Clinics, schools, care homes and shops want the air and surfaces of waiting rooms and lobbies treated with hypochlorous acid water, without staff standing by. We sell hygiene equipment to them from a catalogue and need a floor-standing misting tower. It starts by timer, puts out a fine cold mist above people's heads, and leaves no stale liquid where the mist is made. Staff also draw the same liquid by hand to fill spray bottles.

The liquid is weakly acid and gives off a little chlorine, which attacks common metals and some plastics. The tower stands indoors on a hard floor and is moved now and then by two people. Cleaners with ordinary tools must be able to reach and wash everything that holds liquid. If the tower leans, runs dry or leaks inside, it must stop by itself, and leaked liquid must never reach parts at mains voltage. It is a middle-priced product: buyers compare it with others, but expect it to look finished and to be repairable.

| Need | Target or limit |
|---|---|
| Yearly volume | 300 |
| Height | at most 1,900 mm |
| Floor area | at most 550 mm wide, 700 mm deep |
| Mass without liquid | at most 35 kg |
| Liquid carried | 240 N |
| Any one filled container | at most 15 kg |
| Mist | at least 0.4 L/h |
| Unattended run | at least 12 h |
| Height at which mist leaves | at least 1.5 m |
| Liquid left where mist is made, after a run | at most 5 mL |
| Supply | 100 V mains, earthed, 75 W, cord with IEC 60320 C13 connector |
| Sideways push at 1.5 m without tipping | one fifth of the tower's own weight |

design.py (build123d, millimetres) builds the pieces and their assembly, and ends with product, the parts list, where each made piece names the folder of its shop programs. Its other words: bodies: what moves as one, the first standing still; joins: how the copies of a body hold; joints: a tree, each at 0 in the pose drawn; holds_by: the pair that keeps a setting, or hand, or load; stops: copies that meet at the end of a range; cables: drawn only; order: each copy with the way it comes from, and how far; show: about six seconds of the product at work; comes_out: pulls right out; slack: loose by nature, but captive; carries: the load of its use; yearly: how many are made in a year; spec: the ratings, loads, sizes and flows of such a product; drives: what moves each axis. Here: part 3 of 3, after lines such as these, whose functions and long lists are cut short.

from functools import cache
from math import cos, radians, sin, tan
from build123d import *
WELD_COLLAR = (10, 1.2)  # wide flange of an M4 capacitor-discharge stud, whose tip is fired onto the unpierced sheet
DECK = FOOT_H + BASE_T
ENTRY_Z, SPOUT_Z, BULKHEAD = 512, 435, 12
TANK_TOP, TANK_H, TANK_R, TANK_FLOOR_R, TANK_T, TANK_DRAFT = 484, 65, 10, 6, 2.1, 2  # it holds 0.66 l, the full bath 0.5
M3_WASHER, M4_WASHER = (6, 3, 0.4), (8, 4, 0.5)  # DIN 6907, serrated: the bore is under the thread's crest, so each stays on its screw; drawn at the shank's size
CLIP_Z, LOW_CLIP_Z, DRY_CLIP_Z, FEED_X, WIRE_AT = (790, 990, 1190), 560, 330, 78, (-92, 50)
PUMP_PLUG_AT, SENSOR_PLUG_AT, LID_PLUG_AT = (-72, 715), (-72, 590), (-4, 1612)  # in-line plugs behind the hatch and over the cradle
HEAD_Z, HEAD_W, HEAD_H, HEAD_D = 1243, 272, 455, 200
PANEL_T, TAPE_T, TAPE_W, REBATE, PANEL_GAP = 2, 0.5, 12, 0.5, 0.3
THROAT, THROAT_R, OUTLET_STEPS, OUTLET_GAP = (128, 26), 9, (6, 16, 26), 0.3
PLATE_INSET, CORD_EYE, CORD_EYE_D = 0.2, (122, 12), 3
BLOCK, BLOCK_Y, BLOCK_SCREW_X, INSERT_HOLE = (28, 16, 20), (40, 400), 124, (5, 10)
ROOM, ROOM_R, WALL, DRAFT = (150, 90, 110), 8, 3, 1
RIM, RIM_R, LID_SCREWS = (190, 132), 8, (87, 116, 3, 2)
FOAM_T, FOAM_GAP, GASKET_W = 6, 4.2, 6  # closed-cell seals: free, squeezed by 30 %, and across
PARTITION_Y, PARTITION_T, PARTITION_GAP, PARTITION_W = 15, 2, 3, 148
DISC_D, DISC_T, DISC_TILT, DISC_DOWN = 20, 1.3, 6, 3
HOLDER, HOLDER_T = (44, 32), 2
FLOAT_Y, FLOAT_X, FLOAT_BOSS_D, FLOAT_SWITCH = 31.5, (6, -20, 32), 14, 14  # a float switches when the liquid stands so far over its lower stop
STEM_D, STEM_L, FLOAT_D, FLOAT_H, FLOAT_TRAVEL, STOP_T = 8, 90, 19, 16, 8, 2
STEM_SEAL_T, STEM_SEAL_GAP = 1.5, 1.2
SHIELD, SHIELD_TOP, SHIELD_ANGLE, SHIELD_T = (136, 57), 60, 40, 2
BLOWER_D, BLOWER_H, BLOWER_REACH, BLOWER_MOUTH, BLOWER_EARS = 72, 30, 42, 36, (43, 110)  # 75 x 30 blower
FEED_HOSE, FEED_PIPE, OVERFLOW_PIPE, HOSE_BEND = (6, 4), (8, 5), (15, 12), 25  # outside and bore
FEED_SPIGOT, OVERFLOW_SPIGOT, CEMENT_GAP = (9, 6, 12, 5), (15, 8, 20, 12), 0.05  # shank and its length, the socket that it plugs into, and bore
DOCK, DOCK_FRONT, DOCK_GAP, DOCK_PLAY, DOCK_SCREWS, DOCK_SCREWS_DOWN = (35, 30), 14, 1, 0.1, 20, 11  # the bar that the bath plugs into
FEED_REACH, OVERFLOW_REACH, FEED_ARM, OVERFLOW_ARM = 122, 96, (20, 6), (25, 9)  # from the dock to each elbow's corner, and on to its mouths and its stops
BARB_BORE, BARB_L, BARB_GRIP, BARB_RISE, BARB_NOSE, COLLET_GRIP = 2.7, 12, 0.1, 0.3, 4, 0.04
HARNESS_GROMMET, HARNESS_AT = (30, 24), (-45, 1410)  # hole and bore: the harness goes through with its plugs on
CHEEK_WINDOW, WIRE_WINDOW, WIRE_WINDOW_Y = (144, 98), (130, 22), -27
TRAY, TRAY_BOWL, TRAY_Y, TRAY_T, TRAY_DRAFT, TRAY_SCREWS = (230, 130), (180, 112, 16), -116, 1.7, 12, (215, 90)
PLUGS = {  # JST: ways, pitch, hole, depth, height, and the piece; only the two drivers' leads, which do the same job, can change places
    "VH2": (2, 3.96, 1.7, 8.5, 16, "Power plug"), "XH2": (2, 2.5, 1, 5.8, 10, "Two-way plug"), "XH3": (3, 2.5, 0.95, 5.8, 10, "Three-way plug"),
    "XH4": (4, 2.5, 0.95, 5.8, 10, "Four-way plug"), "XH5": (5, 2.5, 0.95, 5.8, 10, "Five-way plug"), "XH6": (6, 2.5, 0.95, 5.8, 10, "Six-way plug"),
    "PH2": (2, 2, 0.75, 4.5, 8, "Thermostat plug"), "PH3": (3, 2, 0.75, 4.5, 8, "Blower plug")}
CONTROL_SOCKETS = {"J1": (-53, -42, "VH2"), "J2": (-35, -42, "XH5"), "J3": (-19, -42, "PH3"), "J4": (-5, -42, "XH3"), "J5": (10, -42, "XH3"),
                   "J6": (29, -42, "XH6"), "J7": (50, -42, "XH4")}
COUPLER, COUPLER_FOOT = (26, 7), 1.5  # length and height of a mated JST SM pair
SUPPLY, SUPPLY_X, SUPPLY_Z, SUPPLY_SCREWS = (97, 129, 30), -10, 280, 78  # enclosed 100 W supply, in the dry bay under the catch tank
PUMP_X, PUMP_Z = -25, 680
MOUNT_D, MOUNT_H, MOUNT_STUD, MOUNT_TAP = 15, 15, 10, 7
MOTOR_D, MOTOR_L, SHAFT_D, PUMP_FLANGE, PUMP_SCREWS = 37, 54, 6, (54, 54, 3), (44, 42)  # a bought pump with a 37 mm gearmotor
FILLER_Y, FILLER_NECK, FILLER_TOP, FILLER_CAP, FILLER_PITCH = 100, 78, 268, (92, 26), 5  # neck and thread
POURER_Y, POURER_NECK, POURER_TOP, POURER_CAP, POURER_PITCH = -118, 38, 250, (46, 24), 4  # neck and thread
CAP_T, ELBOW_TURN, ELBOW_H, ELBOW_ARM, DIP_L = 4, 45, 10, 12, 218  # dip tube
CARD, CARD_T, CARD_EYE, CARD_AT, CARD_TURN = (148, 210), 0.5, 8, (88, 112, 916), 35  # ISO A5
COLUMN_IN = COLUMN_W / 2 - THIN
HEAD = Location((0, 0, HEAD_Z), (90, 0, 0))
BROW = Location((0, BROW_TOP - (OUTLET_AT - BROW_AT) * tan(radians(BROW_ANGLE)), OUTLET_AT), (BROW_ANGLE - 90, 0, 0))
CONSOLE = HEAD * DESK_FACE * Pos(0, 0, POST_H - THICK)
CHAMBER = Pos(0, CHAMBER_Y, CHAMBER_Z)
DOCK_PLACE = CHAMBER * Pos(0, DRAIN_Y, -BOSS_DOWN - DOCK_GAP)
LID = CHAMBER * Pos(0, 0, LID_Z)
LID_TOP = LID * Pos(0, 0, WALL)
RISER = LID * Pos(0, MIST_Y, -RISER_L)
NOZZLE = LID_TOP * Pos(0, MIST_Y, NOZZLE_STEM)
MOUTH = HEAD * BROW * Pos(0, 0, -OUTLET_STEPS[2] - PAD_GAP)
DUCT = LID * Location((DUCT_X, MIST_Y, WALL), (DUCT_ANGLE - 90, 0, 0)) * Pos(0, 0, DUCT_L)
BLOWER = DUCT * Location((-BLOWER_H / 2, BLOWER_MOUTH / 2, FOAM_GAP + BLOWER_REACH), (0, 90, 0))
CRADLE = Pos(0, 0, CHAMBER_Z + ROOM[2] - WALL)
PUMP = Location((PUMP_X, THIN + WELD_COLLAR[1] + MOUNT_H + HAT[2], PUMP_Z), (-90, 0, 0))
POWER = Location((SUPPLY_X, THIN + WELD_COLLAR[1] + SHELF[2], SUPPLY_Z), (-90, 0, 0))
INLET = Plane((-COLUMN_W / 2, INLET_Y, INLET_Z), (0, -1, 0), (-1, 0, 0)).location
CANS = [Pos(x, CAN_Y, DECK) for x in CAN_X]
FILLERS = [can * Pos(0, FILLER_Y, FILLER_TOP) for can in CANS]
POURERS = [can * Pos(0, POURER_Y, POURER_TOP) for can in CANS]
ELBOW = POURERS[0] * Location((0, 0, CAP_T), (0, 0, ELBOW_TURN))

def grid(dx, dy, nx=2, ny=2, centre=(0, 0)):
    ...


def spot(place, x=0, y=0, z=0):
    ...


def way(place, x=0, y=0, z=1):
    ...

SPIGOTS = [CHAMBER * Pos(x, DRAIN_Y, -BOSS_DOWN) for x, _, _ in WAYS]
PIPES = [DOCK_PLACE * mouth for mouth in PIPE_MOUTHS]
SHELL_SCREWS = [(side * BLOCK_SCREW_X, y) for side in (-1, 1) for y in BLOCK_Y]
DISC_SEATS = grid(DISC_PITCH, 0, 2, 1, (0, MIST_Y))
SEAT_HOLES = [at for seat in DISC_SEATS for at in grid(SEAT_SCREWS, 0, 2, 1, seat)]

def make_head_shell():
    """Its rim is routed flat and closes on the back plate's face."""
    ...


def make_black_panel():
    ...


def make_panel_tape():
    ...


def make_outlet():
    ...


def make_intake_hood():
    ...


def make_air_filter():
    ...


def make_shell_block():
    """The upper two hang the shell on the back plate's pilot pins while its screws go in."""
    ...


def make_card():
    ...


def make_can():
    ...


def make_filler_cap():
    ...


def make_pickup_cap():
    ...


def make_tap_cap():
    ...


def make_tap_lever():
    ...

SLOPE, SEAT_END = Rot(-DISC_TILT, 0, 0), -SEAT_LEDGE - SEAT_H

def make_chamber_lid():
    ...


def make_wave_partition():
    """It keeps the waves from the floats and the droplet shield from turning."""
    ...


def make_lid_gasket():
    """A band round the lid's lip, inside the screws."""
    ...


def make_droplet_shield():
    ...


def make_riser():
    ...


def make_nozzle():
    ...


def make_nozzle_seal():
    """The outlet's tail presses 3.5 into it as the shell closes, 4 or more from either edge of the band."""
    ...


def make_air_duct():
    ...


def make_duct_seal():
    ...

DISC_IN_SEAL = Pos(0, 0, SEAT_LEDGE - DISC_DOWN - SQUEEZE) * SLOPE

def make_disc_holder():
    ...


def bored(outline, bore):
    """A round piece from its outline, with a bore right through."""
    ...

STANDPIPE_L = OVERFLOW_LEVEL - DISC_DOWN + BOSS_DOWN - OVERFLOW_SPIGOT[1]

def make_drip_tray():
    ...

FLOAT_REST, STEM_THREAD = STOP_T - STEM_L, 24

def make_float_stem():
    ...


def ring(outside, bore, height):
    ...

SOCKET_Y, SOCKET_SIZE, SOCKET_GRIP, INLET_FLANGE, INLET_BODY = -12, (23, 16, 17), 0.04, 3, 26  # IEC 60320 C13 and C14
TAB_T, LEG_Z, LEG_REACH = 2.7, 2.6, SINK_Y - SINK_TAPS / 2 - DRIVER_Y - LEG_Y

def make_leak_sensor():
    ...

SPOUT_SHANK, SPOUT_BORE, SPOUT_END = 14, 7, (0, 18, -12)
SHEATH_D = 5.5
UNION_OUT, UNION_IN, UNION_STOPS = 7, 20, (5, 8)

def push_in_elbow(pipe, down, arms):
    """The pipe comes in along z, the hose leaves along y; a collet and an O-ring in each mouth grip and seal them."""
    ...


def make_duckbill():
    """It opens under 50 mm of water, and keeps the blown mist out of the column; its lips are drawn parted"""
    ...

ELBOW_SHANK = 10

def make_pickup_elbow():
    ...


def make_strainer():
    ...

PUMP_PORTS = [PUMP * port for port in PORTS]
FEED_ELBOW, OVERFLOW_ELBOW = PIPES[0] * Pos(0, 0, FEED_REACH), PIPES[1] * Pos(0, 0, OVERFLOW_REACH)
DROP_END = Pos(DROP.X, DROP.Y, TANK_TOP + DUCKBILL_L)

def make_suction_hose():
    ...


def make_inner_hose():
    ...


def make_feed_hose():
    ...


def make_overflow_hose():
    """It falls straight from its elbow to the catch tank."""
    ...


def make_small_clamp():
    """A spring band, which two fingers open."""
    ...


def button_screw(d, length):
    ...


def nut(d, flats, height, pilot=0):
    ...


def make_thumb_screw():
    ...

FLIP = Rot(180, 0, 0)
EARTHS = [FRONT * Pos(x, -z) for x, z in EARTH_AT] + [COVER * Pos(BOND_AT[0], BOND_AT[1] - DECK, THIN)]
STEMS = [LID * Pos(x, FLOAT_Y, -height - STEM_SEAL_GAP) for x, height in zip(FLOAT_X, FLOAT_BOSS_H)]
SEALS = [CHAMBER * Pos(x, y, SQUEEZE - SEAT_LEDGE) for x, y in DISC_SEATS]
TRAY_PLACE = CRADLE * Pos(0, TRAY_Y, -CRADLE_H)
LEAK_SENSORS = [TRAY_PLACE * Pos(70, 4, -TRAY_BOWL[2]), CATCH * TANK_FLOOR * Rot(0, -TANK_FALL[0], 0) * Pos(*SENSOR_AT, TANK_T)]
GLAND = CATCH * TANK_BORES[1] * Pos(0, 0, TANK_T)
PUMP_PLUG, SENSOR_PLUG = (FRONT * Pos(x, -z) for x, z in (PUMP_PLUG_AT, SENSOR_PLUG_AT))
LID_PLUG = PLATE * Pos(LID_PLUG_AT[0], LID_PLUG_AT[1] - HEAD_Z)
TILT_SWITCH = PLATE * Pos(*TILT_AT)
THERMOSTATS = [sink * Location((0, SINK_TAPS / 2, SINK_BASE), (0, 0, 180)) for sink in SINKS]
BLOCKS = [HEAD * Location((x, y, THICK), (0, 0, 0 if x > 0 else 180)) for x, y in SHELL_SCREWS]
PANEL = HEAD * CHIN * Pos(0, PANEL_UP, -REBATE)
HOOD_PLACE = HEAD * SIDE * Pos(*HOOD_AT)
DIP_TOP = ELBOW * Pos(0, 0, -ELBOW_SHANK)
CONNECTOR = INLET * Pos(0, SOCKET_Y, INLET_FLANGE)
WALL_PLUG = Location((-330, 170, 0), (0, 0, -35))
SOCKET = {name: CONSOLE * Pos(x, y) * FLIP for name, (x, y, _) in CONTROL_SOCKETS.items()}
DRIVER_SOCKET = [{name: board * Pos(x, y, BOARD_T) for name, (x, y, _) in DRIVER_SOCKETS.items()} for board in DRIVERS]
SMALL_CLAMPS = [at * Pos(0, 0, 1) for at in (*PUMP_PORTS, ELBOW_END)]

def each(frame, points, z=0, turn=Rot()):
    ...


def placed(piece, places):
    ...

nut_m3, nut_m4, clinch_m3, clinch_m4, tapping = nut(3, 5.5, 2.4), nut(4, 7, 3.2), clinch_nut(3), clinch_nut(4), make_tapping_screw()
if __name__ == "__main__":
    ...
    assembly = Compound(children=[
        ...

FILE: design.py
        *placed(make_disc_holder(), each(CHAMBER, DISC_SEATS, SEAT_END - HOLDER_T)),  # Disc holder
        *placed(tapping, each(CHAMBER, SEAT_HOLES, SEAT_END - HOLDER_T, FLIP)),  # Holder screw
        LID * Pos(0, 0, -(FOAM_T + FOAM_GAP) / 2) * make_lid_gasket(),  # Lid gasket-1
        LID * make_chamber_lid(),  # Chamber lid-1
        LID * Location((0, PARTITION_Y + PARTITION_T / 2, 0), (90, 0, 0)) * make_wave_partition(),  # Wave partition-1
        *placed(make_thumb_screw(), each(LID_TOP, grid(*LID_SCREWS))),  # Lid screw
        *placed(make_float_stem(), STEMS),  # Float stem
        *placed(ring(FLOAT_D, STEM_D + 0.6, FLOAT_H), [stem * Pos(0, 0, FLOAT_REST) for stem in STEMS]),  # Float
        *placed(ring(13, STEM_D, STEM_SEAL_T), [stem * Pos(0, 0, (STEM_SEAL_GAP - STEM_SEAL_T) / 2) for stem in STEMS]),  # Stem seal
        *placed(nut(STEM_D, 13, 4), each(LID, [(x, FLOAT_Y) for x in FLOAT_X], WALL)),  # Stem nut
        RISER * Pos(0, 0, -SHIELD_T) * make_droplet_shield(),  # Droplet shield-1
        RISER * make_riser(),  # Riser-1
        NOZZLE * make_nozzle(),  # Nozzle-1
        MOUTH * make_nozzle_seal(),  # Nozzle seal-1
        DUCT * make_air_duct(),  # Air duct-1
        DUCT * make_duct_seal(),  # Duct seal-1
        TRAY_PLACE * make_drip_tray(),  # Drip tray-1
        *placed(button_screw(3, 6), each(TRAY_PLACE, grid(*TRAY_SCREWS), -TRAY_T, FLIP)),  # Tray screw
        *placed(make_leak_sensor(), LEAK_SENSORS),  # Leak sensor

        HEAD * make_head_shell(),  # Head shell-1
        *placed(make_shell_block(), BLOCKS),  # Shell block
        *placed(bored([(INSERT_HOLE[0] / 2, -8), (INSERT_HOLE[0] / 2, 0)], 4), [block * FLIP for block in BLOCKS]),  # Insert
        *placed(button_screw(4, 8), each(HEAD, SHELL_SCREWS, 0, FLIP)),  # Shell screw
        PANEL * make_panel_tape(),  # Panel tape-1
        PANEL * Pos(0, 0, TAPE_T) * make_black_panel(),  # Black panel-1
        HEAD * BROW * make_outlet(),  # Outlet-1
        HOOD_PLACE * make_intake_hood(),  # Intake hood-1
        HOOD_PLACE * make_air_filter(),  # Air filter-1

        make_suction_hose(),  # Suction hose-1
        make_inner_hose(),  # Inner hose-1
        make_feed_hose(),  # Feed hose-1
        make_overflow_hose(),  # Overflow hose-1
        FEED_ELBOW * push_in_elbow(FEED_PIPE, FEED_HOSE, FEED_ARM),  # Feed elbow-1
        OVERFLOW_ELBOW * push_in_elbow(OVERFLOW_PIPE, OVERFLOW_PIPE, OVERFLOW_ARM),  # Overflow elbow-1

        DROP_END * make_duckbill(),  # Duckbill-1
        *placed(make_small_clamp(), SMALL_CLAMPS),  # Small clamp
        *placed(make_can(), CANS),  # Can
        *placed(make_filler_cap(), FILLERS),  # Filler cap
        POURERS[0] * make_pickup_cap(),  # Pickup cap-1
        ELBOW * make_pickup_elbow(),  # Pickup elbow-1
        DIP_TOP * FLIP * ring(*FEED_HOSE, DIP_L),  # Dip tube-1
        DIP_TOP * Pos(0, 0, -DIP_L) * make_strainer(),  # Strainer-1
        POURERS[1] * make_tap_cap(),  # Tap cap-1
        POURERS[1] * make_tap_lever(),  # Tap lever-1
        Location(CARD_AT, (90, 0, -CARD_TURN)) * make_card(),  # Card-1
    ])


def made(folder, material, finish, **more):
    return {"folder": folder, "material": material, "finish": finish, **more}


def unit(name, material, finish, grams, **more):
    return {"bought": name, "material": material, "finish": finish, "grams": grams, **more}


def thread(male, d, pitch, start, end, x=0, y=0):
    return {"male": male, "d": d, "pitch": pitch, "from": [x, y, start], "to": [x, y, end]}


def all_of(name, last, first=1):
    return [f"{name}-{k}" for k in range(first, last + 1)]


def joined(copies, to, how):
    return [[copy, other, how] for copy, other in zip(copies, [to] * len(copies) if isinstance(to, str) else to)]


def put(copies, side=None, travel=40, **more):
    step = {"put": [copies] if isinstance(copies, str) else copies, **more}
    return step if side is None else {**step, "from": list(side), "travel": travel}


def group(name, *steps):
    return {"group": name, "steps": list(steps)}


def with_washers(name, count, side):
    """Steps that fit screws which come with a captive washer each."""
    pairs = [group(f"{name.lower()} screw {k}", put(f"{name} screw-{k}"), put(f"{name} washer-{k}", [-v for v in side])) for k in range(1, count + 1)]
    return [*pairs, put(["@" + pair["group"] for pair in pairs], side)]


def wires(d, colours, *stops, apart=(PLUGS["XH2"][1], 0, 0)):
    """Wires side by side through stops, each a point and the way they run there."""
    shifts = [Vector(apart) * (k - (len(colours) - 1) / 2) for k in range(len(colours))]
    return [{"d": d, "finish": f"{colour} plastic", "through": [["frame", list(Vector(at) + shift), list(Vector(run).normalized())] for at, run in stops]}
            for colour, shift in zip(colours, shifts)]


def leaving(place, height=PLUGS["XH2"][4]):
    return spot(place, z=height), way(place)


def entering(place, height=PLUGS["XH2"][4]):
    return spot(place, z=height), -way(place)


UP, DOWN, BACK, FORE, RIGHT, LEFT = (0, 0, 1), (0, 0, -1), (0, 1, 0), (0, -1, 0), (1, 0, 0), (-1, 0, 0)
INWARD = -way(CONSOLE)
WHITE, BLUE, STEEL = "#e9ebec paint", "#1a2fa8 plastic", "zinc steel"
SHELL_WHITE, GREY, BLACK, MILKY = "#e4e8e8 plastic", "#9aa1a5 plastic", "black plastic", "#dfe3e1 plastic"
MOTOR = "peristaltic pump with geared DC motor 24 V 8 W, 50:1, 100 rpm, 0.3 N m, clip-on tube cassette, 150 ml/min at 1 bar"
FAN = "blower fan 75 x 30 with brushless motor, 24 V 4 W, ball bearings, speed signal"
LEVEL = f"reed float switch, PP, stem M8 x {STEM_L}, 24 V 0.5 A"
TAP = "can cap 38 with tap"
CORD = "mains cord 3 x 0.75, 125 V 7 A, with C13 connector"
WELD_STUDS = [*all_of("Earth stud", 2), *all_of("Supply stud", 4), *all_of("Mount stud", 4)]
ALL_GROMMETS = ["Small grommet-1", "Large grommet-1", "Harness grommet-1"]
PUMP_UNIT = ["Gearmotor-1", "Rotor-1", "Pump cassette-1"]
CONTROL_PLUGS = ["Power plug-1", "Five-way plug-1", "Blower plug-1", *all_of("Three-way plug", 2), "Six-way plug-1", "Four-way plug-1"]
DRIVER_PLUGS = {k: [f"Three-way plug-{k + 2}", f"Two-way plug-{k}", f"Thermostat plug-{k}"] for k in (1, 2)}
GAP_Y = -39  # wires rise between the heat sinks and the drip tray
RISE_Z = spot(CRADLE).Z
TERMINALS = [POWER * Pos(x, SUPPLY[1] / 2 - 7, 17) for x, _ in grid(9.5, 0, 7, 1)]  # V+, V+, V-, V-, earth, N, L
INLET_TABS = [spot(INLET, x, 16, -INLET_BODY - 6) for x, _ in grid(8, 0, 3, 1)]  # earth, N, L
LUGS = [(spot(at, 0, -14, 2), way(at, 0, -1, 0.5)) for at in EARTHS]


def off_the_board(socket, pin):
    """From the plug on the control board, at a pin's number or between two."""
    ways, pitch, _, _, height, _ = PLUGS[CONTROL_SOCKETS[socket][2]]
    at = SOCKET[socket] * Pos((pin - (ways + 1) / 2) * pitch, 0)
    return [leaving(at, height), ((spot(at).X, GAP_Y - 9, 1345), (0, 0.4, 1))]


def down_the_column(across, lift, clips):
    """Through the harness grommet and the clips."""
    x, z = HARNESS_AT
    return [((x + across, GAP_Y, z - 35), UP), ((x + across, -8, z + lift), BACK), ((x + across, 8, z + lift), BACK),
            *[((WIRE_AT[0] + across, WIRE_AT[1] + lift, clip), DOWN) for clip in clips]]


def at_coupler(place, end, run, pin=0):
    """The upper or lower end of an in-line plug, so many pins from its middle."""
    return spot(place, 0, 0, COUPLER_FOOT + COUPLER[1] / 2) + Vector(end) * COUPLER[0] / 2 + Vector(pin * PLUGS["XH2"][1], 0, 0), run


def up_the_head(socket, pin, x):
    return [*off_the_board(socket, pin), ((x, GAP_Y, 1375), UP), ((x, WIRE_WINDOW_Y, RISE_Z), UP)]


def over_the_dock(seal, y):
    """A disc's lead lies loose on the dock, and lifts out with the bath."""
    return spot(DOCK_PLACE, spot(seal).X, y, 2.5)


def from_the_inlet(tab):
    """Out of the boot and through a drip loop under it."""
    x, y, z = INLET_TABS[tab]
    return [(INLET_TABS[tab], RIGHT), ((x + 14, y, z), RIGHT), ((x + 32, y, z - 22), DOWN), ((x + 46, y, z - 40), RIGHT), ((x + 60, y, z), UP)]


SHEATH = [((spot(SOCKET["J1"]).X, GAP_Y - 9, 1345), (0, 0.4, 1)), *down_the_column(0, 2.5, (*CLIP_Z[::-1], LOW_CLIP_Z)), entering(GLAND, 26), entering(GLAND, -12),
          ((*WIRE_AT, DRY_CLIP_Z + 10), DOWN), ((*WIRE_AT, DRY_CLIP_Z - 10), DOWN), ((WIRE_AT[0] + 6, 40, SUPPLY_Z - 70), DOWN)]

product = {
    "name": "Disinfectant misting tower",
    "yearly": 300,
    "pieces": {
        "Base plate": made("base_plate", "mild steel S235", WHITE),
        "Anchor pad": made("anchor_pad", "mild steel S235", WHITE),
        "Column": made("column", "steel DC01", WHITE),
        "Foot flange": made("foot_flange", "mild steel S235", WHITE),
        "Column cap": made("column_cap", "steel DC01", WHITE),
        "Rear cover": made("rear_cover", "steel DC01", WHITE),
        "Supply bracket": made("supply_bracket", "galvanised steel DX51D", STEEL),
        "Drip shield": made("drip_shield", "galvanised steel DX51D", STEEL),
        "Pump bracket": made("pump_bracket", "galvanised steel DX51D", STEEL),
        "Pump hatch": made("pump_hatch", "PC V0", "clear"),
        "Catch tank": made("catch_tank", "ABS V0", SHELL_WHITE),
        "Tank band": made("tank_band", "foam", "black rubber"),  # closed-cell EPDM sponge
        "Back plate": made("back_plate", "steel DC01", WHITE),
        "Heat sink": made("heat_sink", "aluminium 6063-T6", "aluminium"),
        "Driver board": made("driver_board", "FR4", "green plastic"),
        "Control board": made("control_board", "FR4", "green plastic"),
        "Console bracket": made("console_bracket", "steel DC01", WHITE),
        "Blower bracket": made("blower_bracket", "steel DC01", WHITE),
        "Cradle": made("cradle", "steel DC01", WHITE),
        "Mist chamber": made("mist_chamber", "ABS", GREY),
        "Chamber lid": made("chamber_lid", "ABS", GREY),
        "Lid gasket": made("lid_gasket", "foam", "black rubber"),  # die-cut closed-cell EPDM sponge, like the duct's and the nozzle's seal
        "Wave partition": made("wave_partition", "ABS", GREY),
        "Feed spigot": made("feed_spigot", "ABS", GREY),
        "Overflow spigot": made("overflow_spigot", "ABS", GREY),
        "Standpipe": made("standpipe", "ABS", GREY),
        "Dock": made("dock", "ABS", GREY),
        "Feed pipe": made("feed_pipe", "ABS", GREY),
        "Overflow pipe": made("overflow_pipe", "ABS", GREY),
        "Disc seal": made("disc_seal", "rubber FKM", "black rubber"),
        "Disc holder": made("disc_holder", "stainless steel 304", "stainless steel"),
        "Droplet shield": made("droplet_shield", "ABS", GREY),
        "Riser": made("riser", "ABS", GREY),
        "Nozzle": made("nozzle", "resin", GREY),
        "Nozzle seal": made("nozzle_seal", "foam", "black rubber"),
        "Air duct": made("air_duct", "ABS", GREY),
        "Duct seal": made("duct_seal", "foam", "black rubber"),
        "Drip tray": made("drip_tray", "ABS", SHELL_WHITE),
        "Head shell": made("head_shell", "ABS", SHELL_WHITE),
        "Shell block": made("shell_block", "ABS", SHELL_WHITE),
        "Panel tape": made("panel_tape", "foam", "black rubber"),  # acrylic foam tape, adhesive on both faces
        "Black panel": made("black_panel", "acrylic", "#101214 plastic"),  # smoked: the lamps shine through it
        "Outlet": made("outlet", "ABS", "#c3c8ca plastic"),
        "Intake hood": made("intake_hood", "ABS", SHELL_WHITE),
        "Air filter": made("air_filter", "foam", "grey rubber"),
        "Card": made("card", "PET", "white plastic"),

        "Gearmotor": unit(MOTOR, "steel", STEEL, 205),
        "Rotor": unit(MOTOR, "acetal (POM)", BLACK, 20),
        "Pump cassette": unit(MOTOR, "PP", "clear", 30),
        "Blower": unit(FAN, "PBT-GF30", BLACK, 62),
        "Blower wheel": unit(FAN, "PBT-GF30", BLACK, 22),
        "Piezo disc": unit("ultrasonic atomiser disc 20 mm, 1.65 MHz, 24 W, glass-faced", "ceramic", "nickel", 3),
        "Float stem": unit(LEVEL, "PP", "white plastic", 9, threads=[thread(True, STEM_D, 1.25, 0, STEM_THREAD)]),
        "Float": unit(LEVEL, "PP", "white plastic", 2.3),
        "Stem seal": unit("FKM sealing washer 8 x 13 x 1.5", "rubber FKM", "black rubber", 0.2),
        "Stem nut": unit("PP nut M8", "PP", "white plastic", 0.4, threads=[thread(False, STEM_D, 1.25, 0, 4)]),
        "Tilt switch": unit("sealed tilt switch, opens at 10 degrees, 24 V 0.1 A", "ABS", BLACK, 9),
        "Leak sensor": unit("two-electrode leak sensor 5 V", "ABS", BLACK, 3),
        "Transistor": unit("NPN power transistor 2SC3835 120 V 7 A 70 W, 30 MHz, TO-3P", "epoxy", BLACK, 6),
        "Thermal pad": unit("insulating thermal pad for TO-3P, 0.6 K/W", "silicone", "grey rubber", 0.2),
        "Thermostat": unit("thermostat 70 C, normally closed, insulated TO-220, 24 V 1 A", "epoxy", BLACK, 2),
        "Key spring": unit("touch key spring 10 x 16 free, nickel-plated", "spring steel", "nickel", 0.3),
        **{name: unit(f"JST {kind[:2]} {ways}-way header with keyed plug, {dict(VH=10, XH=3, PH=2)[kind[:2]]} A", "PA6", "white plastic", round(ways * pitch * depth * height / 700, 1))
           for kind, (ways, pitch, _, depth, height, name) in PLUGS.items()},
        **{name: unit(f"JST SM {ways}-way in-line receptacle with keyed plug, 24 V 3 A, on a self-adhesive foot", "PA6", BLACK, round(0.6 * (ways + 1), 1))
           for name, ways in (("Pump plug", 2), ("Sensor plug", 3), ("Lid plug", 9))},
        "Power supply": unit("enclosed power supply 100-240 V in, 24 V 4.5 A out, covered terminals", "aluminium", "aluminium", 340,
                             threads=[thread(False, 3, 0.5, 0, 6, x, y) for x, y in grid(0, SUPPLY_SCREWS, 1, 2)]),
        "Mains inlet": unit("IEC C14 inlet with fuse T3.15 A and two-pole switch, 250 V", "PA6", BLACK, 32),
        "Inlet boot": unit("insulating boot for the inlet's tabs", "TPE", BLACK, 11),
        "Cord connector": unit(CORD, "PVC", GREY, 25),
        "Wall plug": unit("earthed mains plug JIS C 8303, 125 V 15 A", "PVC", GREY, 25),
        "Earth lug": unit("toothed ring terminal M4", "copper", "tin", 1),
        "Suction hose": unit("polyolefin hose 6 x 4", "TPE", "white plastic", 7),
        "Inner hose": unit("polyolefin hose 6 x 4", "TPE", "white plastic", 4),
        "Feed hose": unit("polyolefin hose 6 x 4", "TPE", "white plastic", 13),
        "Dip tube": unit("polyolefin hose 6 x 4", "TPE", "white plastic", 3),
        "Overflow hose": unit("polyolefin hose 15 x 12", "TPE", "white plastic", 55),
        "Small clamp": unit("spring band hose clamp 6, stainless", "stainless steel 304", "stainless steel", 0.7),
        "Feed elbow": unit("push-in reducing elbow 8 to 6, PP", "PP", "white plastic", 5),
        "Overflow elbow": unit("push-in elbow 15, PP", "PP", "white plastic", 12),
        "Entry union": unit("push-in bulkhead union 6, M12 x 1, PP", "PP", BLACK, 3, threads=[thread(True, BULKHEAD, 1, 0, UNION_IN - 3)]),
        "Duckbill": unit("duckbill end for a 15 mm hose", "rubber EPDM", "black rubber", 2),
        "Lock washer": unit("serrated lock washer DIN 6798 A 8.4", "stainless steel 304", "stainless steel", 0.7),
        **{name: unit(f"captive serrated lock washer DIN 6907 for M{size[1]}", "stainless steel 304", "stainless steel", grams)
           for name, size, grams in (("Cover washer", M4_WASHER, 0.15), ("Hatch washer", M4_WASHER, 0.15), ("Supply washer", M3_WASHER, 0.07))},
        "Hatch sleeve": unit("flanged spacer sleeve (compression limiter) 4.3 x 7 x 2, stainless", "stainless steel 304", "stainless steel", 0.9),
        "Hose clip": unit("self-adhesive twin hose clip 6 and 15", "PVC", "white plastic", 3),
        "Wire clip": unit("self-adhesive cable clip 14", "PVC", "white plastic", 2),
        "Small grommet": unit("grommet 14 x 8", "rubber EPDM", "black rubber", 0.9),
        "Large grommet": unit("grommet 22 x 15", "rubber EPDM", "black rubber", 2),
        "Harness grommet": unit("grommet 30 x 24", "rubber EPDM", "black rubber", 2.2),
        "Gland": unit("cable gland M12 x 1.5 with sealing ring, IP68, PVDF", "PP", GREY, 4, threads=[thread(True, BULKHEAD, 1.5, 0, -8)]),
        "Gland nut": unit("gland lock nut M12 x 1.5, PVDF", "PP", GREY, 1, threads=[thread(False, BULKHEAD, 1.5, 0, 5)]),
        "Overflow spout": unit("bulkhead elbow M12 x 1, PP", "PP", "white plastic", 4, threads=[thread(True, BULKHEAD, 1, 4, SPOUT_SHANK)]),
        **{name: unit("PP lock nut M12 x 1", "PP", "white plastic", 1, threads=[thread(False, BULKHEAD, 1, 0, 5)]) for name in ("Spout nut", "Entry nut")},
        "Spout seal": unit("EPDM sealing washer 12 x 20 x 5", "rubber EPDM", "black rubber", 1.2),
        "Spout plug": unit("push-in plug 7", "TPE", "white plastic", 1),
        "Rubber mount": unit("rubber buffer 15 x 15, M4 male and female", "rubber NR", "black rubber", 6,
                             threads=[thread(False, 4, 0.7, 0, MOUNT_TAP), thread(True, 4, 0.7, MOUNT_H, MOUNT_H + MOUNT_STUD)]),
        "Can": unit("water can 12 L, blow moulded", "HDPE", MILKY, 540,
                    threads=[thread(True, FILLER_NECK, FILLER_PITCH, FILLER_TOP, FILLER_TOP - 22, y=FILLER_Y), thread(True, POURER_NECK, POURER_PITCH, POURER_TOP, POURER_TOP - 20, y=POURER_Y)]),
        "Filler cap": unit("can cap 78", "PP", BLUE, 45, threads=[thread(False, FILLER_NECK, FILLER_PITCH, 0, CAP_T - FILLER_CAP[1])]),
        "Pickup cap": unit("vented can cap 38 with M10 port", "PP", BLUE, 13,
                           threads=[thread(False, POURER_NECK, POURER_PITCH, 0, CAP_T - POURER_CAP[1]), thread(False, 10, 1, 0, CAP_T)]),
        "Tap cap": unit(TAP, "PP", BLUE, 15, threads=[thread(False, POURER_NECK, POURER_PITCH, 0, CAP_T - POURER_CAP[1])]),
        "Tap lever": unit(TAP, "PP", BLUE, 4),
        "Pickup elbow": unit("swivel elbow M10 x 1 with two 4 mm barbs, PP", "PP", BLACK, 3.4, threads=[thread(True, 10, 1, 0, -ELBOW_SHANK)]),
        "Strainer": unit("pickup strainer with 4 mm barb, PE", "HDPE", "white plastic", 2),
        "Weld nut": unit("weld nut DIN 929 M8", "steel", WHITE, 6, threads=[thread(False, 8, 1.25, -1, 6.5)]),
        **{name: unit(f"CD weld stud M4 x {length}, wide flange, stainless A2", "stainless steel 304", "stainless steel", 0.5 + length / 10,
                      threads=[thread(True, 4, 0.7, WELD_COLLAR[1], WELD_COLLAR[1] + length)])
           for name, length in (("Earth stud", 10), ("Supply stud", 10), ("Mount stud", 6))},
        "Lid screw": unit("knurled thumb screw DIN 464 M4 x 16, stainless", "stainless steel 304", "stainless steel", 9, threads=[thread(True, 4, 0.7, 0, -16)]),
        "Pilot pin": unit("self-clinching pilot pin 5 x 12, knurled under its head, stainless", "stainless steel 304", "stainless steel", 2),
        **{name: {"bought": size, "material": "rubber FKM"} for name, size in (("Feed O-ring", "ORING 8.5x2"), ("Overflow O-ring", "ORING 16.5x2"))},
        "Foot": {"bought": "FOOT 30x8"},
        "Insert": {"bought": "INSERT M4x8"},
        **{name: {"bought": size, "material": "stainless steel 304", "finish": "stainless steel"} for size, names in {  # A2, for the acid's sake
            "ISO7380 M8x16": ["Column bolt"], "ISO7380 M4x8": ["Cover screw", "Hatch screw", "Shell screw"],
            "ISO7380 M3x8": ["Inlet screw", "Sink screw", "Motor screw", "Bracket screw"], "ISO7380 M3x6": ["Supply screw", "Driver screw", "Board screw", "Tray screw"],
            "ISO7380 M3x10": ["Transistor screw"], "ISO4762 M4x35": ["Blower screw"], "TAPPING 2.9x9.5": ["Holder screw", "Dock screw"],
            "ISO4032 M3": ["Small nut"], "ISO4032 M4": ["Earth nut", "Supply nut", "Bracket nut"], "ISO10511 M4": ["Pump nut"], "ISO4032 M6": ["Head nut"],
            "ISO7089 M6": ["Head washer"], "STANDOFF M3x12": ["Standoff"], "STANDOFF M3x8": ["Board post"], "STANDOFF M4x8": ["Blower post"],
            "CLINCH M3": ["Inlet nut", "Tray nut", "Motor nut", "Blower nut"], "CLINCH M4": ["Cover nut", "Hatch nut", "Lid nut"],
            "STUD M3x12": ["Small stud"], "STUD M4x10": ["Bracket stud"], "STUD M6x12": ["Head stud"]}.items() for name in names},
    },
    "bodies": {
        "frame": ["Base plate-1"],
        "rotor": ["Rotor-1"],
        "wheel": ["Blower wheel-1"],
        **{f"float {k}": [f"Float-{k}"] for k in (1, 2, 3)},
        **{f"cap {k}": [f"Filler cap-{k}"] for k in (1, 2)},
        "tap": ["Tap lever-1"],
        "card": ["Card-1"],
    },
    "joins": [
        # The flange, the cap and the anchor pads are TIG welded, the nuts projection welded, the studs fired on.
        *joined(["Foot flange-1", "Column cap-1", *WELD_STUDS], "Column-1", "weld"),
        *joined(all_of("Weld nut", 4), "Foot flange-1", "weld"), ["Earth stud-3", "Rear cover-1", "weld"], *joined(all_of("Anchor pad", 2), "Base plate-1", "weld"),
        *joined(all_of("Foot", 4), "Base plate-1", "glue"), *joined(all_of("Can", 2), "Base plate-1", "rests"),
        *joined([*all_of("Cover nut", 10), *all_of("Inlet nut", 2)], "Column-1", "press"), *joined(all_of("Hatch nut", 4), "Rear cover-1", "press"),
        *joined([*all_of("Hose clip", 4), *all_of("Wire clip", 5), "Pump plug-1", "Sensor plug-1"], "Column-1", "glue"), ["Lid plug-1", "Back plate-1", "glue"],
        *joined([*all_of("Head stud", 4), *all_of("Bracket stud", 8), *all_of("Small stud", 6), *all_of("Standoff", 8), *all_of("Pilot pin", 2)], "Back plate-1", "press"),
        *joined(ALL_GROMMETS, "Back plate-1", "snap"),
        *joined([*all_of("Lid nut", 6), *all_of("Tray nut", 4)], "Cradle-1", "press"), *joined([*all_of("Blower nut", 2), *all_of("Blower post", 2)], "Blower bracket-1", "press"),
        *joined(all_of("Motor nut", 4), "Pump bracket-1", "press"), *joined(all_of("Board post", 4), "Console bracket-1", "press"),
        ["Cord connector-1", "Mains inlet-1", "press"],  # its sprung contacts hold it, not its body
        ["Inlet boot-1", "Mains inlet-1", "press"], ["Spout plug-1", "Overflow spout-1", "press"],
        *joined(all_of("Disc seal", 2), "Mist chamber-1", "press"),
        # The motor's and the blower's screws go in with thread lock, which is not listed here
        # ABS is joined to ABS by solvent cement; the blocks are cemented on their lands with the back plate as their jig.
        *joined(["Feed spigot-1", "Overflow spigot-1", "Standpipe-1"], "Mist chamber-1", "glue"), *joined(["Feed pipe-1", "Overflow pipe-1"], "Dock-1", "glue"),
        *joined(["Riser-1", "Wave partition-1", "Air duct-1"], "Chamber lid-1", "glue"),
        ["Droplet shield-1", "Riser-1", "glue"], *joined([*all_of("Shell block", 4), "Intake hood-1", "Outlet-1"], "Head shell-1", "glue"),
        ["Nozzle-1", "Chamber lid-1", "glue"],  # epoxy
        # Seals, tape and sensors are self-adhesive.
        ["Duct seal-1", "Air duct-1", "glue"], ["Nozzle seal-1", "Nozzle-1", "glue"], *joined(all_of("Leak sensor", 2), ["Drip tray-1", "Catch tank-1"], "glue"),
        *joined(["Head shell-1", "Black panel-1"], "Panel tape-1", "glue"),
        ["Tank band-1", "Catch tank-1", "glue"],  # contact cement
        ["Air filter-1", "Intake hood-1", "snap"],  # the soft pad is squeezed past the hood's lips and swells behind them
        *joined(all_of("Insert", 4), all_of("Shell block", 4), "press"),  # melted in with a hot tip
        *joined([*CONTROL_PLUGS, *all_of("Key spring", 3)], "Control board-1", "solder"),
        *[join for k, plugs in DRIVER_PLUGS.items() for join in joined([f"Transistor-{k}", *plugs], f"Driver board-{k}", "solder")],
        # Hoses are pushed over barbs; hoses and pipes are pushed into collets, which let go when their rings are pressed.
        *joined(["Pickup elbow-1", "Strainer-1"], "Dip tube-1", "press"), *joined(["Pickup elbow-1", "Entry union-1"], "Suction hose-1", "press"),
        *joined(["Entry union-1", "Pump cassette-1"], "Inner hose-1", "press"), *joined(["Pump cassette-1", "Feed elbow-1"], "Feed hose-1", "press"),
        ["Feed elbow-1", "Feed pipe-1", "press"], ["Overflow elbow-1", "Overflow pipe-1", "press"], *joined(["Overflow elbow-1", "Duckbill-1"], "Overflow hose-1", "press"),
        *joined(all_of("Small clamp", 3), ["Inner hose-1", "Feed hose-1", "Suction hose-1"], "clamp"),
    ],
    "joints": [
        {"name": "pump", "type": "hinge", "on": "frame", "moves": "rotor", "at": list(spot(PUMP)), "axis": list(BACK)},
        {"name": "blower", "type": "hinge", "on": "frame", "moves": "wheel", "at": list(spot(BLOWER)), "axis": list(RIGHT)},
        *[{"name": name, "type": "slide", "on": "frame", "moves": f"float {k}", "at": list(spot(stem, z=FLOAT_REST)), "axis": list(UP), "range": [0, FLOAT_TRAVEL], "holds_by": "load"}
          for k, (name, stem) in enumerate(zip(("dry float", "refill float", "full float"), STEMS), 1)],
        *[{"name": name, "type": "screw", "on": "frame", "moves": f"cap {k}", "at": list(spot(cap)), "axis": list(UP), "pitch": FILLER_PITCH, "range": [0, 1620], "comes_out": True}
          for k, (name, cap) in enumerate(zip(("left cap", "right cap"), FILLERS), 1)],
        # The two small caps unscrew as well, to change a can; the elbow swivels and its hose bends. They are listed with the frame
        {"name": "tap", "type": "hinge", "on": "frame", "moves": "tap", "at": list(spot(POURERS[1])), "axis": list(UP), "holds_by": ["Tap lever-1", "Tap cap-1"]},
        {"name": "card", "type": "ball", "on": "frame", "moves": "card", "at": list(CARD_AT), "axis": list(BACK), "slack": True},
    ],
    "stops": [{"joint": name, "at": at, "between": [f"Float-{k}", f"Float stem-{k}"]}
              for k, name in enumerate(("dry float", "refill float", "full float"), 1) for at in (0, FLOAT_TRAVEL)],
    "drives": [
        {"joint": "pump", "by": ["Gearmotor-1", "Rotor-1"], "rated": 0.3, "peak": 0.9, "speed": 600},
        {"joint": "blower", "by": ["Blower-1", "Blower wheel-1"], "rated": 0.008, "peak": 0.015, "speed": 18000},
    ],
    "carries": [{"on": ["Base plate-1"], "newtons": 240}],

    # Rails
    #   Mains, 100 V 1 A: cord, inlet with fuse and two-pole switch, then the supply's L and N. Earth: inlet to its own stud; a second stud bonds supply and cover, serrated washers the base.
    #     All of it lies in the dry bay, under the sealed catch tank.
    #   24 V, 4.5 A, from the supply by a sheathed cable (2 x 0.75 mm2, ferrules at the supply) through the tank's gland to J1 (VH): 2.6 A running, 3.3 A with the pump stalled.
    #   5 V, 0.5 A, from the control board's regulator: processor, clock, lamps and sensors. A CR2032 on the board's back keeps the clock going.
    # Loads and inputs of the control board
    #   J2, the column's lead: pump motor, 0.35 A, held to 1 A by its bridge, and the catch tank's leak sensor, each on an in-line plug of its own. J3 blower, 0.17 A, with its speed signal.
    #   J4, J5 drivers, 1 A each, with the enable line. J6 the three floats, which part with the blower at the lid's plug. J7 tilt switch and the drip tray's leak sensor.
    #   To take the head off, J1 and J2 are pulled and drawn back through the harness grommet. To take the bath out, the lid's plug and each driver's J2 are pulled.
    #   Two gates stop the drives without the processor: the pump fills only upright and with both leak sensors dry; the discs need the dry float up as well.
    #   On each driver, J2 feeds the disc, and the thermostat on J3 breaks the enable line. The mains switch stops every drive.
    #   Each driver holds itself under 1 A. With a dead disc 22 W stay in the transistor, 53 K over its sink, so the thermostat opens with the junction at 130 C.
    "cables": [
        *wires(6.5, ["grey"], leaving(CONNECTOR, 40), ((-200, 88, DECK + 8), (-1, 0.5, -0.4)), ((-242, 110, DECK + 4), (-1, 0.5, 0)), (spot(WALL_PLUG, 15, 0, 9), way(WALL_PLUG, -1, 0, 0))),
        *[wire for colour, tab, terminal in (("black", 2, 6), ("white", 1, 5)) for wire in wires(2.4, [colour], *from_the_inlet(tab), (spot(TERMINALS[terminal]), UP))],
        *wires(2.4, ["green"], *from_the_inlet(0), ((-18, 56, 150), UP), ((-38, 26, 172), (-0.5, -1, 0)), (LUGS[0][0], -LUGS[0][1])),
        *wires(2.4, ["green"], LUGS[1], ((25, 20, 172), LEFT), (spot(TERMINALS[4]), UP)),
        *wires(2.4, ["green"], LUGS[1], ((62, 30, 185), UP), ((66, 45, 270), BACK), ((55, 62, 215), DOWN), ((44, 80, 205), BACK), (LUGS[2][0], -LUGS[2][1])),
        *wires(SHEATH_D, ["grey"], *SHEATH),
        *[wire for colour, pin in (("red", 1), ("black", 2)) for wire in
          wires(2.2, [colour], off_the_board("J1", pin)[0], SHEATH[0]) + wires(2.2, [colour], SHEATH[-1], ((-60, 36, SUPPLY_Z - 88 - 4 * pin), RIGHT), (spot(TERMINALS[pin]), UP))],
        *wires(1.5, ["orange", "brown"], *off_the_board("J2", 1.5), *down_the_column(-2, -3.5, CLIP_Z[::-1]), at_coupler(PUMP_PLUG, UP, DOWN), apart=(1.6, 0, 0)),
        *wires(1.5, ["orange", "brown"], at_coupler(PUMP_PLUG, DOWN, DOWN), (spot(PUMP, -13, 0, -MOTOR_L - 2), RIGHT), apart=(1.6, 0, 0)),
        *wires(1.2, ["white", "white"], *off_the_board("J2", 4.5), *down_the_column(2, -3.5, CLIP_Z[::-1]), ((-84, 30, PUMP_Z), DOWN), at_coupler(SENSOR_PLUG, UP, DOWN), apart=(1.4, 0, 0)),
        *wires(1.2, ["white", "white"], at_coupler(SENSOR_PLUG, DOWN, DOWN), ((-40, 50, TANK_TOP + 10), (1, 0.4, -0.6)), ((25, 62, TANK_TOP - 6), RIGHT), entering(LEAK_SENSORS[1], 6), apart=(0, 1.4, 0)),
        *wires(1.2, ["red", "yellow", "black"], *up_the_head("J3", 2, -18), at_coupler(LID_PLUG, DOWN, UP, -3), apart=(PLUGS["PH3"][1], 0, 0)),
        *wires(1.2, ["red", "yellow", "black"], at_coupler(LID_PLUG, UP, UP, -3), ((-22, -14, LID_PLUG_AT[1] + 58), (-1, 0, 0.2)),
               (spot(BLOWER, -BLOWER_D / 2, 0, 25), way(BLOWER, 1, 0, 0)), apart=(PLUGS["PH3"][1], 0, 0)),
        *[wire for socket, driver in zip(("J4", "J5"), DRIVER_SOCKET) for wire in
          wires(1.5, ["red", "yellow", "black"], leaving(SOCKET[socket]), ((spot(driver["J1"]).X, -56, 1322), BACK), (spot(driver["J1"], 0, 20, 26), DOWN), entering(driver["J1"]))],
        *[wire for pin, stem, colour, x in zip((1.5, 3.5, 5.5), STEMS, ("grey", "brown", "violet"), (-6, 1, 8)) for wire in
          wires(1.2, [colour] * 2, *up_the_head("J6", pin, x), at_coupler(LID_PLUG, DOWN, UP, pin - 2))
          + wires(1.2, [colour] * 2, at_coupler(LID_PLUG, UP, UP, pin - 2), (((x + spot(stem).X) / 2, -45, LID_PLUG_AT[1] + 40), FORE), entering(stem, STEM_THREAD))],
        *wires(1.2, ["blue", "blue"], *up_the_head("J7", 1.5, 42), (spot(TILT_SWITCH, 0, -12, 10), UP)),
        *wires(1.2, ["white", "white"], *off_the_board("J7", 3.5), ((72, GAP_Y - 2, 1375), UP), ((72, -54, 1390), FORE), ((72, -67, 1382), (0, -1, -1)), (spot(LEAK_SENSORS[0], 2, 7, 3), FORE)),
        *[wire for driver, seal in zip(DRIVER_SOCKET, SEALS) for wire in
          wires(1.2, ["yellow", "white"], leaving(driver["J2"]), ((spot(driver["J2"]).X, GAP_Y + 5, 1320), UP), ((spot(seal).X, GAP_Y + 2, 1375), UP), (over_the_dock(seal, DOCK[0] - DOCK_FRONT), FORE),
                (over_the_dock(seal, -DOCK_FRONT), FORE), ((spot(seal).X, spot(seal).Y + 10, spot(seal).Z - 22), FORE), (spot(seal * DISC_IN_SEAL, z=-DISC_T), UP))],
        *[wire for driver, thermostat in zip(DRIVER_SOCKET, THERMOSTATS) for wire in
          wires(1.2, ["blue", "blue"], leaving(driver["J3"], PLUGS["PH2"][4]), (spot(driver["J3"], 0, 45, 20), UP), (spot(thermostat, 0, -28, 12), BACK), (spot(thermostat, 0, -20, LEG_Z + 1.5), DOWN))],
        {"d": 1.5, "finish": "grey plastic", "through": [  # the card's cord
            ["frame", list(spot(HEAD, *CORD_EYE)), BACK], ["frame", [142, 20, 1222], DOWN], ["frame", [124, 50, 1140], [-0.2, 0.3, -1]], ["frame", [110, 100, 1060], [-0.2, 0.4, -1]],
            ["card", list(Vector(CARD_AT) + (0, -7, 9)), DOWN], ["card", CARD_AT, BACK]]},
    ],
    "order": [
        put("Base plate-1"), put(all_of("Anchor pad", 2), DOWN), put(all_of("Foot", 4), DOWN),
        group("flange", put("Foot flange-1"), put(all_of("Weld nut", 4), UP)),
        group("column", put("Column-1"), put("@flange", DOWN), put("Column cap-1", UP), put(WELD_STUDS, BACK, 120),
              put(all_of("Cover nut", 5), path=[[0, -10, 0], [40, 0, 0], [0, 60, 0]]), put(all_of("Cover nut", 10, 6), path=[[0, -10, 0], [-40, 0, 0], [0, 60, 0]]),
              put(all_of("Inlet nut", 2), path=[[40, 0, 0], [0, 100, 0]])),
        put("@column", UP), put(all_of("Lock washer", 4), DOWN), put(all_of("Column bolt", 4), DOWN),
        put("Mains inlet-1", LEFT, 50), put(all_of("Inlet screw", 2), LEFT), put("Inlet boot-1", path=[[50, 0, 0], [0, 100, 0]]),
        put(all_of("Earth lug", 2), BACK, 120), put(all_of("Earth nut", 2), BACK, 120),
        group("tank", put("Catch tank-1"), put("Tank band-1", UP), put("Gland-1", way(GLAND)), put("Gland nut-1", -way(GLAND), 60), put("Leak sensor-2", UP, 70)),
        put("@tank", turn={"at": [-COLUMN_IN, 0, TANK_TOP], "axis": list(FORE), "angle": 52}, path=[[25, 0, 0], [0, 120, 0]]),  # it passes the lips aslant, and is swung level
        put("Spout seal-1", path=[[0, 0, -35], [0, 120, 0]]), put("Overflow spout-1", FORE, 50), put("Spout nut-1", path=[[0, 9, 0], [0, 0, 80], [0, 100, 0]]),
        put("Spout plug-1", DOWN), put("Entry union-1", FORE), put("Entry nut-1", BACK, 120),
        put(all_of("Hose clip", 4), path=[[0, 10, 0], [-30, 0, 0], [0, 110, 0]]), put(all_of("Wire clip", 5), path=[[50, 0, 0], [0, 100, 0]]), put(["Pump plug-1", "Sensor plug-1"], BACK, 120),

        group("pump", put("Pump bracket-1"), put(all_of("Motor nut", 4), FORE, 60), put(PUMP_UNIT, BACK, 80), put(all_of("Motor screw", 4), BACK)),
        put(all_of("Rubber mount", 4), BACK, 120), put("@pump", BACK, 120), put(all_of("Pump nut", 4), BACK, 120),
        group("supply", put("Supply bracket-1"), put("Power supply-1", BACK), *with_washers("Supply", 2, FORE)),
        put("@supply", BACK, 120), put("Drip shield-1", BACK, 120), put(all_of("Supply nut", 4), BACK, 120),

        *[group(f"disc {k}", put(f"Disc seal-{k}"), put(f"Piezo disc-{k}", UP)) for k in (1, 2)],
        group("bath", put("Mist chamber-1"), put(["Feed spigot-1", "Overflow spigot-1"], DOWN), put("Standpipe-1", UP, 130), put(["Feed O-ring-1", "Overflow O-ring-1"], DOWN), put("@disc 1", DOWN), put("@disc 2", DOWN),
              put(all_of("Disc holder", 2), DOWN), put(all_of("Holder screw", 4), DOWN)),
        group("blower", put("Blower bracket-1"), put(all_of("Blower nut", 2), UP), put(all_of("Blower post", 2), LEFT), put(["Blower-1", "Blower wheel-1"], RIGHT), put(all_of("Blower screw", 2), RIGHT, 50)),

        group("lid", put("Chamber lid-1"), put(["Riser-1", "Wave partition-1"], DOWN), put("Droplet shield-1", DOWN, 100), put("Air duct-1", UP), put("Duct seal-1", way(DUCT)),
              put(all_of("Stem seal", 3), DOWN, 120), *[put([f"Float stem-{k}", f"Float-{k}"], DOWN, 140) for k in (1, 2, 3)], put(all_of("Stem nut", 3), UP, 80),
              put("@blower", UP, 100), put(all_of("Bracket screw", 2), DOWN), put("Nozzle-1", UP), put("Nozzle seal-1", way(MOUTH))),
        group("atomiser", put("Cradle-1"), put(all_of("Lid nut", 6), DOWN, 150), put(all_of("Tray nut", 4), UP, 150), put("Dock-1", DOWN), put(all_of("Dock screw", 2), LEFT), put(all_of("Dock screw", 4, 3), RIGHT),
              put(["Feed pipe-1", "Overflow pipe-1"], way(PIPES[0]), 80), group("tray", put("Drip tray-1"), put("Leak sensor-1", UP)), put("@tray", DOWN), put(all_of("Tray screw", 4), DOWN)),
        *[group(f"driver {k}", put(f"Driver board-{k}"), put(plugs, FORE)) for k, plugs in DRIVER_PLUGS.items()],
        group("control", put("Control board-1"), put(CONTROL_PLUGS, INWARD), put(all_of("Key spring", 3), -INWARD)),
        group("console", put("Console bracket-1"), put(all_of("Board post", 4), INWARD), put("@control", -INWARD), put(all_of("Board screw", 4), -INWARD)),
        group("head", put("Back plate-1"), put(all_of("Head stud", 4), FORE), put([*all_of("Bracket stud", 8), *all_of("Small stud", 6), *all_of("Standoff", 8), *all_of("Pilot pin", 2)], BACK),
              put(ALL_GROMMETS, FORE), put([*all_of("Heat sink", 2), "Tilt switch-1", "Lid plug-1"], FORE), put(all_of("Small nut", 6), FORE),
              put(all_of("Thermal pad", 2), FORE), put([*all_of("Transistor", 2), *all_of("Thermostat", 2)], FORE), put([*all_of("Transistor screw", 2), *all_of("Sink screw", 2)], FORE),
              put("@driver 1", FORE), put("@driver 2", FORE), put(all_of("Driver screw", 8), FORE),
              put("@console", FORE, 60), put(all_of("Bracket nut", 8, 5), FORE, 200), put("@atomiser", FORE, 180), put(all_of("Bracket nut", 4), FORE, 200)),
        put("@head", FORE, 70), put(all_of("Head washer", 4), BACK, 120), put(all_of("Head nut", 4), BACK, 120),
        put(["Feed elbow-1", "Overflow elbow-1"], way(PIPES[0]), 110),
        put(["Inner hose-1", "Feed hose-1", "Overflow hose-1"], in_place="threaded"), put([*all_of("Small clamp", 2), "Duckbill-1"], in_place="threaded"),
        put("@bath", UP, 140), put("Lid gasket-1", UP), put("@lid", UP, 130), put(all_of("Lid screw", 6), UP, 30),  # lid and bath come out the same way, by hand, to be washed

        *[group(f"block {k}", put(f"Shell block-{k}"), put(f"Insert-{k}", BACK)) for k in (1, 2, 3, 4)],
        group("shell", put("Head shell-1"), *[put(f"@block {k}", BACK) for k in (1, 2, 3, 4)], put("Panel tape-1", -INWARD), put("Black panel-1", -INWARD),
              put("Outlet-1", way(MOUTH), 50), put("Intake hood-1", LEFT)),
        put("@shell", FORE, 220), put(all_of("Shell screw", 4), BACK, 120), put("Air filter-1", BACK, 70),

        group("pickup", put("Pickup cap-1"), put("Pickup elbow-1", UP), put("Dip tube-1", DOWN), put("Strainer-1", DOWN)),
        put(all_of("Can", 2), FORE, 350), put(all_of("Filler cap", 2), UP), put("@pickup", UP, 260), put(["Tap cap-1", "Tap lever-1"], UP),
        put("Suction hose-1", in_place="threaded"), put("Small clamp-3", in_place="threaded"),
        group("cover", put("Rear cover-1"), put("Earth stud-3", FORE), put(all_of("Hatch nut", 4), FORE), put("Earth lug-3", FORE), put("Earth nut-3", FORE)),
        put("@cover", BACK, 60), *with_washers("Cover", 10, BACK), put("Pump hatch-1", BACK), put(all_of("Hatch sleeve", 4), BACK), *with_washers("Hatch", 4, BACK),
        put("Cord connector-1", LEFT, 60), put("Wall plug-1", UP), put("Card-1", BACK),
    ],
    "show": [
        {"move": {"left cap": 1620}, "seconds": 0.8}, {"move": {"left cap": 0}, "seconds": 0.8},  # the can is topped up
        {"light": True, "seconds": 0.3},
        {"move": {"pump": 720, "dry float": FLOAT_TRAVEL, "refill float": FLOAT_TRAVEL, "full float": FLOAT_TRAVEL}, "seconds": 1.4},
        {"move": {"blower": 3600, "full float": 0}, "seconds": 1.8, "steady": True},  # it mists
        {"move": {"pump": 0, "dry float": 0, "refill float": 0}, "seconds": 1.4},  # the rest is pumped back
    ],
    "spec": {
        "size": [None, None, HEAD_Z + HEAD_H],
        "grams": 29000,  # from the pieces' volumes: 27.7 kg for the dry tower and 1.3 kg for the empty cans
        "volts": 100, "watts": 75,
        "flows": [
            {"of": "water", "bar": 0.5, "in": list(spot(DIP_TOP, z=BARB_L + 5 - DIP_L)), "out": list(spot(PUMP_PORTS[0], z=BARB_L + 5)), "bore": 2},
            {"of": "water", "bar": 0.5, "in": list(spot(PUMP_PORTS[1], z=BARB_L + 5)), "out": list(spot(SPIGOTS[0], z=FEED_SPIGOT[1] - 1)), "bore": 2},
            {"of": "water", "bar": 0, "in": list(spot(SPIGOTS[1], z=OVERFLOW_SPIGOT[1] + STANDPIPE_L - 3)), "out": list(spot(DROP_END, z=3)), "bore": 9},
            {"of": "air", "bar": 0, "in": list(spot(DUCT, z=-3)), "out": list(spot(HEAD * BROW, z=-OUTLET_STEPS[1] - 3)), "bore": 6},
        ],
    },
}
